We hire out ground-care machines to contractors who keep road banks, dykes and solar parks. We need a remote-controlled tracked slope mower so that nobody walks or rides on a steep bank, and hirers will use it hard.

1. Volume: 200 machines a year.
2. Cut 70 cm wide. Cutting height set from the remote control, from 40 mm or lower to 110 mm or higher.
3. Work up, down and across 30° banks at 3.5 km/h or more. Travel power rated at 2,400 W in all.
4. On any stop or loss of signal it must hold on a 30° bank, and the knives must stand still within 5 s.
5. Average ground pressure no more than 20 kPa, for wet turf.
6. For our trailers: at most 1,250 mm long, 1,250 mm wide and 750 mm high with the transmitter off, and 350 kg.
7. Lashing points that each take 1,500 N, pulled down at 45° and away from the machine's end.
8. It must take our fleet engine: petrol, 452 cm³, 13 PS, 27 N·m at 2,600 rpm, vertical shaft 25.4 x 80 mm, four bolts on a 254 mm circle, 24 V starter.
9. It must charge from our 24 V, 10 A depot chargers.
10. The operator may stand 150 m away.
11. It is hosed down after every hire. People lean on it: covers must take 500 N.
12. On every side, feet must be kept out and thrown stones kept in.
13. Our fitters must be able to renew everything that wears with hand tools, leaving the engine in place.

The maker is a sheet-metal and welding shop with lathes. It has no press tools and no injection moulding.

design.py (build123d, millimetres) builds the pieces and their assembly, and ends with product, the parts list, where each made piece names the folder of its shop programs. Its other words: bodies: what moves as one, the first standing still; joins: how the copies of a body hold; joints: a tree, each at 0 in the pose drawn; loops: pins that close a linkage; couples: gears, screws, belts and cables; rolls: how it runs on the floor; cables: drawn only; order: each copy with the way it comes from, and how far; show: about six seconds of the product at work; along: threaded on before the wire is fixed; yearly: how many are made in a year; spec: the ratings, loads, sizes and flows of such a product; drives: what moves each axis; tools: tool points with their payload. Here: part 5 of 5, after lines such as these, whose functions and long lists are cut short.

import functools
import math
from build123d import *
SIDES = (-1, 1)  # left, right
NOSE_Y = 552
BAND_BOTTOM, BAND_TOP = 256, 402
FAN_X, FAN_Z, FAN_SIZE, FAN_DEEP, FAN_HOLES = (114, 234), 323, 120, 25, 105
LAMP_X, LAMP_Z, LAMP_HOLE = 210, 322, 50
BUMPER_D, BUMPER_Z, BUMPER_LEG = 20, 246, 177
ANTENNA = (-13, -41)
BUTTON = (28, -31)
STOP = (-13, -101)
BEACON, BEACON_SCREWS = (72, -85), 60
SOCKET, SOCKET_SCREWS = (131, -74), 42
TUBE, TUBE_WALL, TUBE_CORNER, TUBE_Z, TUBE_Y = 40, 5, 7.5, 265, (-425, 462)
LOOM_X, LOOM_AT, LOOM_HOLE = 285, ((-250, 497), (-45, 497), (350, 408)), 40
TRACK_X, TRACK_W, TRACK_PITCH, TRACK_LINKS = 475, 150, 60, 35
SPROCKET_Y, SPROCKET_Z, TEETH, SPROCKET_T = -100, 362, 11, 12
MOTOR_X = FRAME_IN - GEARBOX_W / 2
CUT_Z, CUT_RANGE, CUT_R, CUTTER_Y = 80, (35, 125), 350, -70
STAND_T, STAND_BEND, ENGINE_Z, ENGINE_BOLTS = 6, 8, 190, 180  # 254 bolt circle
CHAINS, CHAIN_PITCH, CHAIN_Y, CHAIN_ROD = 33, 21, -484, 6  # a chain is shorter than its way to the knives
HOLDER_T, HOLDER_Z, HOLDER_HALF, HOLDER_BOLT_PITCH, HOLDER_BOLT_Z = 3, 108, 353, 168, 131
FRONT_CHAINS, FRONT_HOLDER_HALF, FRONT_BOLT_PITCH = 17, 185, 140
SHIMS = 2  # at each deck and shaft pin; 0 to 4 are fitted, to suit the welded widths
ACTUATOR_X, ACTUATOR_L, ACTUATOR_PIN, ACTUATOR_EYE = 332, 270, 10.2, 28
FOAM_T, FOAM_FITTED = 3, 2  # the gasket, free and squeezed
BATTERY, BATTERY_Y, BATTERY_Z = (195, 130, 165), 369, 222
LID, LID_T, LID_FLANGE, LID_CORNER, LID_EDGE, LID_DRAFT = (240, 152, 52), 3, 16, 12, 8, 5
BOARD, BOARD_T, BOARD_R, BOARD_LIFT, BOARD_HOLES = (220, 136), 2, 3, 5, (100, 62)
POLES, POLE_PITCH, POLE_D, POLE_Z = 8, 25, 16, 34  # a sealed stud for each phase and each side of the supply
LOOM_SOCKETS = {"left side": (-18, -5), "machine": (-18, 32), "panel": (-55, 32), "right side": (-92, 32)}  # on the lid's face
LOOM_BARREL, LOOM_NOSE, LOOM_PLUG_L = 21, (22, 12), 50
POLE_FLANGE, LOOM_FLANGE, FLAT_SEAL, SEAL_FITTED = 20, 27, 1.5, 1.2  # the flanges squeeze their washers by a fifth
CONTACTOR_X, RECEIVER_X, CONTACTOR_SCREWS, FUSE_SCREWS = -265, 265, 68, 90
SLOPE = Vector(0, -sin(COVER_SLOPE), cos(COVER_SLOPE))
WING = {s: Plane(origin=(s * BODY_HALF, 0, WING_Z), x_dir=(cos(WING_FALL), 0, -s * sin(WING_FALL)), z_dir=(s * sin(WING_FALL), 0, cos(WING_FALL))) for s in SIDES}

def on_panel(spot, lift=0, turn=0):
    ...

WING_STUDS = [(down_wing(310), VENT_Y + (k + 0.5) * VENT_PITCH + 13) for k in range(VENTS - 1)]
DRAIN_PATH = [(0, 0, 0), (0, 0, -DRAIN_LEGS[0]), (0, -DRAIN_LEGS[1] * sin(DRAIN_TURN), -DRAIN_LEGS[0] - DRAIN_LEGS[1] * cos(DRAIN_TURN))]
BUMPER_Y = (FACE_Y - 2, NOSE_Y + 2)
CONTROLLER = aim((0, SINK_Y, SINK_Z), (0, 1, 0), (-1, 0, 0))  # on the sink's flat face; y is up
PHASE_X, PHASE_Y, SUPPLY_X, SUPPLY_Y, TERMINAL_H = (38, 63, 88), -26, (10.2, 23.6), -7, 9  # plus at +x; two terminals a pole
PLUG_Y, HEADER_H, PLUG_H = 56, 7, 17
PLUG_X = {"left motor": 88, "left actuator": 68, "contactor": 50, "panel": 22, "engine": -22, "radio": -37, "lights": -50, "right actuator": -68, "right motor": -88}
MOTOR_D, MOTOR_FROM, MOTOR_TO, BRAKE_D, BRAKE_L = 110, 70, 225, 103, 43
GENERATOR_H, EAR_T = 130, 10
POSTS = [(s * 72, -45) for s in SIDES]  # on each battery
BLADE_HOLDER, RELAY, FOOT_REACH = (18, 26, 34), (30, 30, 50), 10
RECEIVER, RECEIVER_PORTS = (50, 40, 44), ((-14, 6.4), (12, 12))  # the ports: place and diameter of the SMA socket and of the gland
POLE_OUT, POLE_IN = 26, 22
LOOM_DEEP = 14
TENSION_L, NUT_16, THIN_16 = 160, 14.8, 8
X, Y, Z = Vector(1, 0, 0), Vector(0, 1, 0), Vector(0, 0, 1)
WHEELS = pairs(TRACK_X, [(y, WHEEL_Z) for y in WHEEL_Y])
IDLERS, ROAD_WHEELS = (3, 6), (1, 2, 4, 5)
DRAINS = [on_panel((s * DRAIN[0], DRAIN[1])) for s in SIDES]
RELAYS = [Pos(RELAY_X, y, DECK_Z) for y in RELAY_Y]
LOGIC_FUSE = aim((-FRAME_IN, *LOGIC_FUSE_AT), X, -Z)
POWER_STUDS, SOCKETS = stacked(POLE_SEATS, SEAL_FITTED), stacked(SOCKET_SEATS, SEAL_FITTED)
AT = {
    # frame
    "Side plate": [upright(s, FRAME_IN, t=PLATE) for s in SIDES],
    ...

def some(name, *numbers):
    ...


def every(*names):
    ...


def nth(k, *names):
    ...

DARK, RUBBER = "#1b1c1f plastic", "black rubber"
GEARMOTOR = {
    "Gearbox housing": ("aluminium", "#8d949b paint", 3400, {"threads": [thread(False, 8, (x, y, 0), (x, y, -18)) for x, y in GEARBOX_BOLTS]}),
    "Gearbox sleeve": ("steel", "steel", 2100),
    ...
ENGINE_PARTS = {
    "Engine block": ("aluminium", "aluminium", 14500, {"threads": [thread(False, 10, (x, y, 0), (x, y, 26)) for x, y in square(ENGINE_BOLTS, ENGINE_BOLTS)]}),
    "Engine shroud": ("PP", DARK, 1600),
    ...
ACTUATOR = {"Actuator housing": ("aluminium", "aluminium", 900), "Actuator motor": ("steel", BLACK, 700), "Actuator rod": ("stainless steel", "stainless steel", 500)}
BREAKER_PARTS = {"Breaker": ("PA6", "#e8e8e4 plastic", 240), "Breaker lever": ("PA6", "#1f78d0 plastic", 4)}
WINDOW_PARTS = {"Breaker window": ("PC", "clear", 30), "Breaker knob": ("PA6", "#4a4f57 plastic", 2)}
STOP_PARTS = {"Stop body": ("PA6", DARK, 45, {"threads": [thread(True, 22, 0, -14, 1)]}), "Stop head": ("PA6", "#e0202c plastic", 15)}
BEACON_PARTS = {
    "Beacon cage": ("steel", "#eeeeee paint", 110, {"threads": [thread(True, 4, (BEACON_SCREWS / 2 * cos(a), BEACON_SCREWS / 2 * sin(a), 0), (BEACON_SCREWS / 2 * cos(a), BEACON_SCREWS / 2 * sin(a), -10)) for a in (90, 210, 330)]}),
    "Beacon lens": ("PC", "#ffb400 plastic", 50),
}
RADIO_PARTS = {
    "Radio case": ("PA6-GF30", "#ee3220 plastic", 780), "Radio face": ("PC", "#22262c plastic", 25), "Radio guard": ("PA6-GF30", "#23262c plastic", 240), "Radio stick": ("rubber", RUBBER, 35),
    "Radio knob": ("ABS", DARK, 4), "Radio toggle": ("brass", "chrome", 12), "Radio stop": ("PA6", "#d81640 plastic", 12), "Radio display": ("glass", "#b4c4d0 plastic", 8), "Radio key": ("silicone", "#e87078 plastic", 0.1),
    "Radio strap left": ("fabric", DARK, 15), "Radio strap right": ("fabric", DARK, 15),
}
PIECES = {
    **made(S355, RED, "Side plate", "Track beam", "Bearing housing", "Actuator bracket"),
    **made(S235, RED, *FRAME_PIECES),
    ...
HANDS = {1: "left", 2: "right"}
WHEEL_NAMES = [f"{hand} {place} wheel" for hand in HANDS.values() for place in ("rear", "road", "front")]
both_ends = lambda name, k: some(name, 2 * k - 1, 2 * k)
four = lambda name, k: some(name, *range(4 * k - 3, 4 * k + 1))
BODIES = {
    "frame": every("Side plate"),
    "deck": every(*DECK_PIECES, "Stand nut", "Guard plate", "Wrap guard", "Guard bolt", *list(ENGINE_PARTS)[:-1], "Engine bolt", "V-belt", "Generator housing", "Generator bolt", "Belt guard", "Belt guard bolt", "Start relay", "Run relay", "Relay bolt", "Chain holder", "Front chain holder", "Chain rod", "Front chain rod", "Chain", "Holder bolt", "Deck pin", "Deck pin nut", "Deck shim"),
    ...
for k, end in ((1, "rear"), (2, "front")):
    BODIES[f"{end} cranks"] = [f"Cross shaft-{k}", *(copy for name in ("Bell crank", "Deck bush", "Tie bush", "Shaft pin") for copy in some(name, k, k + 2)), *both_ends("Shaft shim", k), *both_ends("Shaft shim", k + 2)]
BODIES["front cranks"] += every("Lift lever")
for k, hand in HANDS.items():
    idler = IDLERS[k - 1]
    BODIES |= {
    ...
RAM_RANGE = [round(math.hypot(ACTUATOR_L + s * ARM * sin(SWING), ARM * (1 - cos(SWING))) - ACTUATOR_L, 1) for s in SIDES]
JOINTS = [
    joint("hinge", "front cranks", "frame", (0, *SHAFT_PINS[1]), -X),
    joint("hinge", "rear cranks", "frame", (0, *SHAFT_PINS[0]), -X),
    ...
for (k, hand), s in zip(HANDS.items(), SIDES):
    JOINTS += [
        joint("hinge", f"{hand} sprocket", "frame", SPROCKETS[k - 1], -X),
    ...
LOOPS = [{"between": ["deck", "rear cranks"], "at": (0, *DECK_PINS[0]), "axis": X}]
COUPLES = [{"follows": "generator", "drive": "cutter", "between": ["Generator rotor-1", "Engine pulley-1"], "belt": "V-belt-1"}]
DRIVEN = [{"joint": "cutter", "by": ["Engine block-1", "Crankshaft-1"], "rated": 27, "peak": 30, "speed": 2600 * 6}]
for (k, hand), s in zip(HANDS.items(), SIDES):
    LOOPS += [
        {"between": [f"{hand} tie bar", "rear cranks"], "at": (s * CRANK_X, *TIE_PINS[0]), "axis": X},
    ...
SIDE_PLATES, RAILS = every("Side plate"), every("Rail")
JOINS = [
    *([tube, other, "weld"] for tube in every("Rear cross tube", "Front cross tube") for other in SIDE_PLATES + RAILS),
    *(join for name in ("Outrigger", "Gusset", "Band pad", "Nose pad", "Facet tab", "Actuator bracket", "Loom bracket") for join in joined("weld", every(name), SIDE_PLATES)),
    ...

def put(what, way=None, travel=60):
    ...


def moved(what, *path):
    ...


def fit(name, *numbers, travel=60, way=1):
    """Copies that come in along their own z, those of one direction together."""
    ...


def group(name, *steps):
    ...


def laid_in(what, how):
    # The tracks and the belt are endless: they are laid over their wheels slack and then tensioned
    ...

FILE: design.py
def chassis_side(k):
    out = SIDES[k - 1] * X
    return [
        *put(nth(k, "Band pad", "Nose pad"), out), *put(both_ends("Outrigger", k), out), *put(four("Gusset", k), out), *put(nth(k, "Actuator bracket", "Facet tab") + some("Loom bracket", 3 * k - 2, 3 * k - 1, 3 * k), -out, 20),
        *group(f"{HANDS[k]} beam", put(nth(k, "Track beam")), put(nth(k, "Tension plate"), -Z, 130)), *put([f"@{HANDS[k]} beam"], out, 120),
    ]


def wheel_steps(n):
    """The wheel takes its bearings on the bench."""
    out = Plane(WHEELS[n - 1]).z_dir
    bearing = lambda k: nth(k, "Wheel bearing outer", "Wheel bearing inner")
    return group(WHEEL_NAMES[n - 1], put([f"Wheel-{n}"]), put(bearing(2 * n - 1), out, 30), put([f"Inner spacer-{n}"], -out, 90), put(bearing(2 * n), -out, 30))


def running_gear(k):
    out, hand, idler = SIDES[k - 1] * X, HANDS[k], IDLERS[k - 1]
    steps = [
        *group(f"{hand} yoke", put(nth(k, "Yoke")), put(nth(k, "Yoke nut"), -Y, 20), put(nth(k, "Tension screw"), Y, TENSION_L + 2), put(nth(k, "Thrust nut"), -Y)),
        *put([f"@{hand} yoke"], Y, 300), *put(nth(k, "Jam nut"), -Y, 30),
    ]
    for n in range(3 * k - 2, 3 * k + 1):
        kind, m = ("Idler", k) if n == idler else ("Wheel", ROAD_WHEELS.index(n) + 1)
        steps += [*wheel_steps(n), *put([f"@{WHEEL_NAMES[n - 1]}"], -Z, 170), *put(both_ends(f"{kind} spacer", m), -Z, 110), *put([f"{kind} axle-{m}"], out, 125)]
        steps += [*fit("Axle washer", 2 * n - 1, 2 * n, travel=10), *fit("Axle bolt", 2 * n - 1, 2 * n, travel=24)]
    return steps


def track_drive(k):
    out, hand = SIDES[k - 1] * X, HANDS[k]
    return [
        *moved(nth(k, *GEARMOTOR), -10 * out, -450 * Z), *fit("Bearing housing", k), *fit("Gearbox bolt", *range(4 * k - 3, 4 * k + 1), travel=40),
        *group(f"{hand} shaft", put(nth(k, "Sprocket shaft")), put(nth(k, "Shaft bearing inner", "Shaft bearing outer"), out, 70), put(nth(k, "Gearbox key", "Hub key"), -Y, 20)),
        *put([f"@{hand} shaft"], out, 220), *put(nth(k, "Circlip"), out), *put(nth(k, "Shaft seal"), out), *put(nth(k, "Sprocket hub"), out), *fit("Hub washer", k), *fit("Hub bolt", k),
        *fit("Sprocket", k), *fit("Sprocket bolt", *range(4 * k - 3, 4 * k + 1)),
    ]


def cranks(k):
    steps = [put([f"Cross shaft-{k}"]), put([f"Bell crank-{k}"], -X, 150), put([f"Bell crank-{k + 2}"], X, 150)]
    if k == 2:
        steps += [put(["Lift lever-1"], -X), put(["Lift lever-2"], X)]
    return group(f"cranks {k}", *steps, fit("Deck bush", k, k + 2, travel=15), fit("Tie bush", k, k + 2, travel=15))


def shims(name, *path):
    return [step for k in range(SHIMS) for step in moved(every(name)[k::SHIMS], *path)]


def padded(what, k):
    return group(f"{what} strap", put([f"{what} strap-1"]), fit(f"{what} pad", 1, travel=10, way=-1), fit("Leg pad", 2 * k - 1, 2 * k, travel=10, way=-1))


def side_cover(k):
    studs = range((k - 1) * len(WING_STUDS) + 1, k * len(WING_STUDS) + 1)
    name, under = f"{HANDS[k]} cover", -WING[SIDES[k - 1]].z_dir
    return group(name, put([f"Side cover {HANDS[k]}-1"]), fit("Vent stud", *studs, travel=15), put(nth(k, "Vent grille"), under, 15), fit("Vent nut", *studs, travel=15)) + put([f"@{name}"], Z, 170)


def chain_curtain(name, chains, half):
    """Built on the bench: the rod goes in endwise, through the chains."""
    steps = [put([f"{name} holder-1"]), put(chains, -Z, 30), put([f"{name} rod-1"], X, 2 * half + 10)]
    return group(f"{name} curtain", *steps) + put([f"@{name} curtain"], -Z, 90)


ORDER = [
    *put(["Rear cross tube-1", "Front cross tube-1"]), *put(["Battery tray-1"], -Y), *put(["Tank tray-1"], Y), *put(["Side plate-1"], -X), *put(["Side plate-2"], X), *put(RAILS, Z),
    *chassis_side(1), *chassis_side(2), *put(every("Rail tab"), Z, 30), *put(every("Cover bracket left", "Cover bracket right"), -Y), *put(["Hinge bar-1"], Y, 120),
    *(step for name in ("Face nut", "Apron nut", "Bar nut", "Tray nut", "Loom grommet") for step in fit(name, travel=12)),
    *fit("Tank pad", 2, 3, travel=10, way=-1), *fit("Battery pad", 2, 3, travel=10, way=-1),
    *fit("Shaft bush", travel=20), *running_gear(1), *running_gear(2), *track_drive(1), *track_drive(2),
    *group("tank", put(["Fuel tank-1"]), put(["Filler neck-1"], Z, 30), put(["Fuel pickup-1"], Z, 200), put(["Fuel cap-1", "Fuel vent-1"], Z, 30), padded("Tank", 1), put(["@Tank strap"], Z, 220)), *moved(["@tank"], 25 * Z, 50 * X, 300 * Z),
    *moved(["Strap bolt-1"], 230 * Z, 40 * X, 100 * Z), *fit("Strap bolt", 2, travel=330),
    *group(
        "mowing unit",
        put(["Deck plate-1"]), put(every("Deck skirt"), -Z), group("stand", put(["Generator stand-1"]), fit("Stand nut")), put(["@stand"], Z), put(every("Engine stand", "Deck lug"), Z),
        group("engine", put(every(*ENGINE_PARTS)), put(["Crank key-1"], X, 20), put(["Engine pulley-1"], -Z, 80)), put(["@engine"], Z, 120), fit("Engine bolt", travel=80),
        put(every("Generator housing", "Generator rotor"), Z), laid_in(["V-belt-1"], "wound"), fit("Generator bolt", travel=30), put(every("Start relay", "Run relay"), Z), fit("Relay bolt"),
        moved(["Belt guard-1"], 42 * Z, -120 * X - 28 * Y, 110 * Z, -400 * X), fit("Belt guard bolt", travel=20),
        group("guard", put(["Guard plate-1"]), put(["Wrap guard-1"], -Z)), put(["@guard"], -Z, 90), fit("Guard bolt"),
        group("cutter bar", put(["Knife carrier-1"]), put(["Cutter hub-1"], Z), fit("Carrier bolt"), put(every("Knife"), -Z), put(every("Knife bush"), -Z), fit("Knife bolt"), fit("Knife nut")),
        put(["@cutter bar"], -Z, 100), fit("Crank bolt", travel=70),
        chain_curtain("Chain", every("Chain")[:CHAINS], HOLDER_HALF), chain_curtain("Front chain", every("Chain")[CHAINS:], FRONT_HOLDER_HALF), fit("Holder bolt"),
        cranks(1), put(["@cranks 1"], Z, 300), cranks(2), put(["@cranks 2"], Y, 200), shims("Deck shim", 30 * Z), fit("Deck pin", travel=40), fit("Deck pin nut", travel=12),
        put(every("Tie bar"), Z, 150), fit("Tie pin", travel=30), fit("Tie pin nut", travel=12),
    ),
    *put(["@mowing unit"], -Z, 480), *shims("Shaft shim", -75 * Z, -850 * Y), *fit("Shaft pin", travel=40),
    *put(nth(1, *ACTUATOR), Z, 180), *put(nth(2, *ACTUATOR), Z, 180), *fit("Actuator pin", travel=70), *fit("Actuator nut", travel=15),
    *put(["Battery-1"], Z, 350), *put(["Battery-2"], Z, 350), *padded("Battery", 2), *put(["@Battery strap"], Z, 350), *fit("Strap bolt", 3, 4, travel=350),
    *group(
        "controller",
        put(["Heat sink-1"]), put(every("Gap pad", "Board spacer"), Y), fit("Control board"), fit("Board screw"),
        group("lid", put(["Controller lid-1"]), *(fit(name, travel=24) for name in ("Bush seal", "Power stud", "Bush nut", "Barrel seal", "Loom socket", "Barrel nut")), put(["Lid gasket-1"], -Y, 10)),
        fit("Lid spacer"), put(["@lid"], Y), fit("Lid screw"), fit("Buffer"), fit("Sink nut"),
    ),
    *put(["@controller"], -Y, 120), *fit("Buffer nut", travel=16), *fit("Loom plug", travel=15),
    *put(["Bumper-1"], -Y, 200), *put(["Bumper-2"], Y, 200), *fit("Bumper bolt", travel=30),
    *group("band", put(["Band-1"]), put(["Band bead-1"], Z), fit("Band stud"), put(["Band grille-1"], Y), fit("Band nut"), fit("Fan"), fit("Fan guard"), fit("Fan screw"), fit("Fan nut")),
    *put(["@band"], -Y, 220), *fit("Band bolt", travel=20), *put(some("Tie-down eye", 1, 3), -X), *put(some("Tie-down eye", 2, 4), X),
    *(step for k, s in zip(HANDS, SIDES) for bolt, ahead in zip(both_ends("Eye bolt", k), (52, 40)) for step in moved([bolt], -40 * s * X, ahead * Y, 300 * Z)),
    *(step for k, s in zip(HANDS, SIDES) for step in moved(both_ends("Eye bolt", k + 2), -30 * s * X, 300 * Z)),
    *moved(["Contactor-1", "Receiver-1"], 140 * Z, 60 * Y, 170 * Z), *moved(some("Foot bolt", 1, 2, 3, 4), 140 * Z, 60 * Y, 170 * Z), *put(every("Main fuse", "Charge fuse"), Z, 200), *fit("Foot bolt", 5, 6, 7, travel=200),
    *moved(["Logic fuse-1"], 10 * X, 35 * Z, 70 * Y, 200 * Z), *moved(["Foot bolt-8"], 45 * X, 200 * Z),
    *side_cover(1), *side_cover(2), *fit("Side cover bolt", travel=20),
    *group(
        "end cover",
        put(["End cover top-1"]), put(["End cover wall-1"], -Z), put(["Panel rim-1"], Z), put(["Panel-1"], -SLOPE), put(every("Drain tube"), -SLOPE, 20), fit("End stud", travel=15), fit("Breaker stud"), put(["End grille-1"], Y, 15), fit("End nut", travel=15),
        put(every(*BREAKER_PARTS), -SLOPE), fit("Breaker strap"), fit("Breaker nut"), put(every(*WINDOW_PARTS), SLOPE, 30),
        put(["Stop collar-1"], Z), put(every(*STOP_PARTS), SLOPE), put(every(*BEACON_PARTS), SLOPE), put(every("Antenna", "Reset button", "Charging socket"), SLOPE),
        put(nth(1, "Latch bracket", "Latch strap"), SLOPE), put(nth(2, "Latch bracket", "Latch strap"), SLOPE), fit("Panel screw", travel=10), put(every("Stop nut", "Antenna nut", "Button nut", "Beacon nut", "Panel nut"), -SLOPE, 45),
    ),
    *moved(["@end cover"], 8 * Z, -8 * Y, 200 * Z), *fit("Face bolt", travel=20), *fit("Facet bolt", travel=20),
    *put(nth(1, "Fixed hinge leaf", "Hood hinge leaf"), Z), *put(nth(2, "Fixed hinge leaf", "Hood hinge leaf"), Z), *fit("Bar screw", travel=20),
    *group(
        "hood",
        put(["Hood-1"]), fit("Filler ring"), fit("Cowl stud"), group("cowl", put(["Cowl-1"]), put(["Cowl grille-1"], -Z, 80)), put(["@cowl"], -Z, 90), fit("Cowl nut"),
        fit("Pull handle"), fit("Handle nut"), fit("Latch keeper"), fit("Keeper screw"), fit("Keeper nut"),
    ),
    *put(["@hood"], Z, 80), *fit("Hood screw", travel=15),
    *group("nose", put(["Nose top-1"]), put(["Nose wall-1"], -Z), fit("Head lamp"), fit("Lamp nut")), *put(["@nose"], Z, 330), *fit("Nose bolt", travel=20), *fit("Nose top bolt", travel=20),
    *laid_in(every("Track"), "wound"), *put(every(*RADIO_PARTS), Z, 100),
]


# Cables
def cable(d, finish, *way):
    """Through points on the frame, or on the body that a point names after its coordinates."""
    spots = [Vector(*p[:3]) for p in way]
    heading = lambda k: (spots[k] - spots[k - 1]).normalized() if 0 < k < len(spots) else Vector()
    ways = [heading(k) + heading(k + 1) for k in range(len(spots))]
    return {"d": d, "finish": finish, "through": [[p[3] if len(p) > 3 else "frame", spot, along.normalized()] for p, spot, along in zip(way, spots, ways)]}


def in_lid(x, y, z):
    return tuple((CONTROLLER * Pos(x, y, z)).position)


def on_stud(k, along=18):
    """On a power stud, counted from the right."""
    return tuple((POWER_STUDS[k] * Pos(0, 0, along)).position)


def to_stud(x, y, k):
    """Under the lid, 10 mm2: from a terminal, over the capacitors, to a power stud."""
    return in_lid(x, y, BOARD_LIFT + BOARD_T + TERMINAL_H), in_lid(x, y + 28, 31), on_stud(k, -POLE_IN)


def pigtail(name, socket):
    """Under the lid: single wires from a header, between the power leads, to a socket's back."""
    x, (to_x, to_y), back = PLUG_X[name], LOOM_SOCKETS[socket], FOAM_FITTED + LID[2] + SEAL_FITTED - LOOM_DEEP
    lane = POLE_PITCH * round(min(max(x, -3 * POLE_PITCH), 3 * POLE_PITCH) / POLE_PITCH)
    way = [(x, PLUG_Y, BOARD_LIFT + BOARD_T + high) for high in (HEADER_H, PLUG_H - 5)] + [(lane, 43, 28)]
    if abs(lane - to_x) > 2 * POLE_PITCH:
        way += [(lane - 12, 22, back - 2), (to_x + 20, min(to_y, 22), back - 5)]
    return [in_lid(*spot) for spot in (*way, (to_x, to_y - 5, back))]


def under_panel(spot, *depths):
    return [tuple(on_panel(spot, -deep).position) for deep in depths]


def sided(s, *way):
    return [(s * x, *rest) for x, *rest in way]


def along_frame(dx, dz, *eyes):
    """Through the right side's loom brackets, by their numbers."""
    return [(LOOM_X + dx, LOOM_AT[k][0], LOOM_AT[k][1] + dz) for k in eyes]


def plug(name, dx=0, dy=0):
    """Out of a loom plug's tail, and up."""
    x, y, z = (SOCKETS[list(LOOM_SOCKETS).index(name)] * Pos(0, 0, LOOM_PLUG_L)).position
    return [(x + dx, y, z), (x + dx, y + 4, z), (x + dx, y + 26 + dy, z + 26 + dy)]


def on_deck(*way):
    return [(*spot, "deck") for spot in way]


def on_case(at, size, across=0):
    """On top of a fuse holder or relay."""
    return tuple((at * Pos(-FOOT_REACH - size[0] / 2, across, size[2])).position)


POST_Y, POST_Z, POST_X = BATTERY_Y + POSTS[0][1], BATTERY_Z + BATTERY[2] + 10, [BATTERY[0] / 2 + x for x, _ in POSTS]
LIVE, RETURN, LOOM = "red rubber", RUBBER, "dark grey rubber"
STARTER_STUD, ENGINE_EARTH, SOLENOID = (-172, -2, 345, "deck"), (-182, -50, 320, "deck"), (-152, -2, 273)
MINUS, PLUS = 3, 4  # of the power studs
SMA_PORT, GLAND = ((RECEIVER_X + x, TUBE_Y[0], TUBE_Z + TUBE / 2 + RECEIVER[2] + 10) for x, _ in RECEIVER_PORTS)
CHARGE_FUSE = AT["Charge fuse"][0]
SOCKET_PLUGS = {
    "left side": ("left motor", "left actuator"), "machine": ("contactor", "engine", "radio", "lights"), "panel": ("panel",), "right side": ("right motor", "right actuator"),
}
# Rails: 24 V, 125 A from the two batteries in series, through the 150 A fuse and the breaker; all battery leads are 25 mm2.
#   The 28 V, 70 A generator feeds the starter's stud and the engine's earth, so the batteries stay on it when the contactor opens.
#   Switched 24 V, 120 A rated, 230 A for seconds, behind the contactor: the two bridges and the two actuator drivers. Each pole's stud feeds its two terminals by two 10 mm2 leads.
#   Logic 24 V, 5 A, from the contactor's input stud through a 7.5 A fuse; the board makes 12 V 0.5 A (gates), 5 V 1.5 A (Halls, throttle servo, receiver) and 3.3 V 0.3 A of it.
#   Charging 24 V, 10 A, in 2.5 mm2: from the socket through its own 15 A fuse to the battery, ahead of the breaker. The charger's plug earths the third pole, which bars driving and starting.
# The controller is wired and shut on the bench; the machine's leads end on its eight studs and four coded sockets.
# Each track motor: its bridge, 57 A rated, three 10 mm2 phases; Halls, temperature and the brake's 24 V 1.04 A switch in one eight-core lead to its side's socket.
# Each actuator: its 3.6 A bridge, 2 x 1 mm2; its potentiometer's input, three cores; the same socket.
# Panel socket: beacon, reset button, the charger's third pole and the stop button, whose first contact lies in the contactor's coil and the brakes' feed, its second in the feed of both relays.
# Machine socket: logic supply, contactor's coil, fans and lamps (low-side switches), throttle servo, the relays' coils (0.1 A each) and the receiver, whose coaxial lead goes to the antenna.
# Start relay: takes the solenoid's 15 A from the starter's stud, through its own 20 A fuse.
# Run relay: at rest it earths the magneto. The generator's run input lies across its coil, so every stop also brakes the cutter, through the belt, with 7 Nm: it stands in 4 s.
CABLES = [
    cable(10, LIVE, (4 - POST_X[0], POST_Y, POST_Z), (POST_X[0] - 4, POST_Y, POST_Z)),
    cable(10, LIVE, (POST_X[1], POST_Y + 4, POST_Z), (160, 405, 402), (125, 456, 385), (70, 462, 330), (29, TUBE_Y[1], 314)),
    cable(10, LIVE, (-29, TUBE_Y[1], 314), (-120, 460, 335), (-220, 445, 372), (-280, 395, 400), *sided(-1, *along_frame(6, 0, 2)), (-292, 280, 438), (-290, 150, 490), *sided(-1, *along_frame(6, 2, 1, 0)), (-265, -310, 505), (-180, -358, 515),
          *under_panel((-101, -36), 30)),
    cable(10, LIVE, *under_panel((-101, -90), 35), (-150, -396, 497), (-222, -385, 478), (-262, -405, 415), (CONTACTOR_X, TUBE_Y[0] + 13, 359)),
    cable(10, LIVE, on_stud(PLUS), (-62, -457, 471), (-130, -461, 470), (-200, -468, 455), (-255, -452, 410), (CONTACTOR_X, TUBE_Y[0] - 13, 359)),
    cable(10, RETURN, on_stud(MINUS), (-18, -402, 474), (-70, -362, 484), (-170, -335, 488), (-255, -295, 495), *sided(-1, *along_frame(-6, 2, 0, 1)), (-276, 150, 488), (-274, 250, 445), (-235, 315, 415),
          (-POST_X[1] - 4, POST_Y, POST_Z)),
    *(cable(6.5, finish, *to_stud(s * x, SUPPLY_Y, k)) for s, finish, k in zip(SIDES, (RETURN, LIVE), (MINUS, PLUS)) for x in SUPPLY_X),
    *(cable(3, LOOM, *pigtail(name, socket)) for socket, names in SOCKET_PLUGS.items() for name in names),
    cable(10, LIVE, (-29, TUBE_Y[1], 314), (-120, 460, 350), (-215, 442, 388), (-268, 390, 403), *sided(-1, *along_frame(-6, 0, 2)), (-275, 290, 425), (-258, 200, 455), (-205, 110, 450), (-200, 40, 420, "deck"), STARTER_STUD),
    cable(10, RETURN, (-POST_X[1], POST_Y - 4, POST_Z), (-195, 250, 440), (-200, 120, 470), (-203, 10, 440, "deck"), (-205, -40, 380, "deck"), ENGINE_EARTH),
    *(cable(8, finish, *on_deck((93 + 20.7 * s, -325.6 + 7.5 * s, 330), (90 + 14 * s, -300 + 4 * s, 352), (55, -243 + 5 * s, 350), (-20, -228 + 5 * s, 345), (-120, -200 + 5 * s, 345), (-192 + 5 * s, -120, 345)), *end)
      for s, finish, end in zip(SIDES, (LIVE, RETURN), ([(-203, -45, 348, "deck"), STARTER_STUD], [ENGINE_EARTH]))),  # generator
    # logic supply and contactor
    cable(4, LOOM, *plug("machine", -3), (4, -350, 476), (-60, -384, 478), (-150, -392, 476), (-222, -388, 440), (-240, -392, 370), (-250, -403, 335)),
    cable(3, LIVE, (CONTACTOR_X, TUBE_Y[0] + 13, 359), (-278, -405, 395), (-304, -399, 417), on_case(LOGIC_FUSE, BLADE_HOLDER, -6)),
    cable(3, LIVE, *plug("machine", -3, 4), (4, -346, 480), (-60, -380, 482), (-150, -388, 480), (-222, -384, 452), (-290, -386, 424), on_case(LOGIC_FUSE, BLADE_HOLDER, 6)),
    # engine
    cable(4, LOOM, *plug("machine"), (16, -328, 472), (8, -285, 500), (-20, -240, 505), (-150, -195, 500), (-195, -60, 490), (-190, 30, 450), *on_deck((-160, 80, 400), (-150, 90, 366))),  # throttle servo
    cable(5, LOOM, *plug("machine", 0, 5), (16, -322, 470), (8, -281, 495), (-20, -236, 499), (-140, -200, 492), (-190, -120, 470), (-204, -110, 405), *on_deck((-200, -160, 300), (-187, -152, 235), on_case(RELAYS[1], RELAY))),
    cable(3, LOOM, *on_deck(on_case(RELAYS[1], RELAY, 10), (-185, -130, 208), on_case(RELAYS[0], RELAY, -10))),
    cable(3, LOOM, *on_deck(on_case(RELAYS[1], RELAY, 5), (-172, -150, 270), (-135, -145, 340), (-97, -126, 355))),  # magneto
    cable(3, LOOM, *on_deck(on_case(RELAYS[1], RELAY, -9), (-172, -180, 290), (-120, -203, 336), (-20, -230, 337), (55, -246, 342), (82, -280, 342), (87, -300, ENGINE_Z + GENERATOR_H))),  # generator's run input
    cable(4, LIVE, *on_deck(on_case(RELAYS[0], RELAY), (-192, -85, 260), (-194, -25, 325)), STARTER_STUD),
    cable(4, LIVE, *on_deck(on_case(RELAYS[0], RELAY, 9), (-188, -70, 220), (-162, -8, 238), SOLENOID)),
    cable(8, "black rubber", (-39, -278, 486), (-45, -266, 520), (-110, -225, 525), (-185, -140, 515), (-205, 0, 500), (-190, 100, 460), *on_deck((-160, 160, 410), (-150, 170, 366))),  # fuel hose
    # panel
    cable(4, LOOM, *plug("panel", -3), (44, -358, 468), (12, -400, 470), *under_panel(STOP, 56, 42)),
    cable(3, LOOM, *plug("panel"), (45, -345, 478), *under_panel(BUTTON, 55, 26)),
    cable(3, LOOM, *plug("panel", 3), (60, -350, 476), (68, -395, 492), *under_panel(BEACON, 30, 0)),
    cable(3, LOOM, *plug("panel", 3, 4), (70, -345, 474), (116, -386, 484), *under_panel(SOCKET, 42, 24)),
    # radio
    cable(3, RUBBER, *under_panel(ANTENNA, 16, 42), (25, -370, 498), (150, -380, 498), (225, -390, 452), (249, -420, 385), SMA_PORT),
    cable(4, LOOM, *plug("machine", 3), (42, -345, 468), (120, -368, 482), (228, -384, 456), (274, -416, 390), GLAND),
    # charging
    cable(4, LIVE, *under_panel(SOCKET, 24, 42), (170, -372, 492), (262, -305, 509), *along_frame(6, 8, 0, 1), (291, 150, 497), (293, 270, 446), *along_frame(6, 6, 2), (246, 420, 376), (192, 452, 352), on_case(CHARGE_FUSE, BLADE_HOLDER, -6)),
    cable(4, LIVE, (POST_X[1] + 4, POST_Y, POST_Z), (182, 392, 404), (181, 456, 392), (181, 469, 350), on_case(CHARGE_FUSE, BLADE_HOLDER, 6)),
    cable(4, RETURN, *under_panel(SOCKET, 24, 42), (108, -400, 486), (50, -410, 480), on_stud(MINUS, 22)),
    # fans and lamps
    cable(4, LOOM, *plug("machine", 3, 4), (42, -352, 476), (72, -405, 486), (86, -452, 478), (110, -482, 468), (152, -497, 450), (170, -505, 416), (FAN_X[0] + 50, -510, FAN_Z + FAN_SIZE / 2)),
    cable(3, LOOM, (FAN_X[0] + 40, -510, FAN_Z + FAN_SIZE / 2), (FAN_X[0] + 60, -506, FAN_Z + FAN_SIZE / 2 + 14), (FAN_X[1] - 40, -510, FAN_Z + FAN_SIZE / 2)),
    cable(4, LOOM, *plug("machine", 3, 8), (44, -338, 474), (130, -360, 490), (262, -305, 503), *along_frame(0, 3, 0, 1), (285, 150, 490), (288, 270, 440), *along_frame(0, 0, 2), (240, 440, 365), (215, 490, 330), (LAMP_X, NOSE_Y - 30, LAMP_Z)),
    cable(4, LOOM, (LAMP_X - 10, NOSE_Y - 30, LAMP_Z), (160, 502, LAMP_Z), (-160, 502, LAMP_Z), (10 - LAMP_X, NOSE_Y - 30, LAMP_Z)),

    # the panel's drain hoses pass behind the controller and end under the band
    *(cable(15, RUBBER, tuple((at * Pos(*DRAIN_PATH[-1])).position), *((at.position.X, y, z) for y, z in ((-506, 448), (-503, 380), (-502, BAND_BOTTOM - 20)))) for at in DRAINS),
]
for s, hand, studs, lead_in in ((-1, "left", (5, 6, 7), [(-14, -326, 452), (20, -335, 486), (100, -364, 490)]), (1, "right", (2, 1, 0), [(104, -345, 468)])):
    for x, k, (dx, dz), finish in zip(PHASE_X, studs, ((-3.3, 1.9), (0, -3.8), (3.3, 1.9)), ("blue rubber", "green rubber", "yellow rubber")):
        CABLES += [
            cable(6.5, finish, *to_stud(-s * x, PHASE_Y, k)),
            cable(6.5, finish, on_stud(k), *sided(s, (x + 30, -409, 471), (165, -388 + dz, 480 + dx), (230, -375 + dz, 470 + dx), (295 + dx, -335 + dz, 452), (MOTOR_X + 2 * dx, -319 + dz, 416))),
        ]
    CABLES += [
        cable(5, LOOM, *plug(f"{hand} side", -3, 8), *sided(s, *lead_in, (165, -376, 487), (240, -383, 462), (292, -368, 445), (MOTOR_X, -350, SPROCKET_Z + BRAKE_D / 2))),
        *(cable(d, LOOM, *plug(f"{hand} side", 2, 10 + dz), *sided(s, *((x, y + 4 + dz, z + 3) for x, y, z in lead_in), (170, -360 + dz, 494), (268 + dz, -300, 488), *along_frame(dz, -9, 0, 1), (305 + dz, -10, 482), (ACTUATOR_X + dz, 5, 466),
                                                              (ACTUATOR_X + dz, 24, 450, f"{hand} actuator")))
          for d, dz in ((4.5, -1.5), (3, 2.5))),
    ]

product = {
    "name": "Remote-controlled tracked slope mower",
    "yearly": 200,
    "pieces": PIECES,
    "bodies": BODIES,
    "joins": JOINS,
    "joints": JOINTS,
    "loops": LOOPS,
    "couples": COUPLES,
    "drives": DRIVEN,
    "rolls": {"along": Y, "wheels": [[WHEEL_NAMES[n - 1], f"Wheel-{n}"] for n in (2, 5)], "driven_by": WHEEL_NAMES[1]},  # it stands on its tracks, each driven by itself; the road wheels run in them
    "tools": [{"on": "Knife carrier-1", "at": (0, CUTTER_Y, CUT_Z), "payload_kg": 0}],
    "cables": CABLES,
    "order": ORDER,
    "show": [
        {"move": {"left ram": RAM_RANGE[1], "right ram": RAM_RANGE[1]}, "seconds": 1},
        {"move": {"left ram": RAM_RANGE[0], "right ram": RAM_RANGE[0], "cutter": 720}, "seconds": 1.2},
        {"move": {"cutter": 2160, "left sprocket": -400, "right sprocket": -400}, "seconds": 2},
        {"move": {"left ram": 0, "right ram": 0, "cutter": 3600, "left sprocket": 0, "right sprocket": 0}, "seconds": 2},
    ],
    "spec": {
        "grams": 315000,
        "size": [2 * TRACK_X + TRACK_W, BUMPER_Y[1] - BUMPER_Y[0] + BUMPER_D, None],
        "volts": 24,
        "watts": 2400,
        "hot": {"Silencer-1": 300},
        "loads": [*({"joint": f"{hand} sprocket", "newton_metres": 210} for hand in HANDS.values()), {"joint": "cutter", "newton_metres": 30}, {"on": "Tie-down eye-1", "newtons": 1500, "way": (0, -0.7, -0.7)}, {"on": "Tie-down eye-3", "newtons": 1500, "way": (0, 0.7, -0.7)}],
    },
}
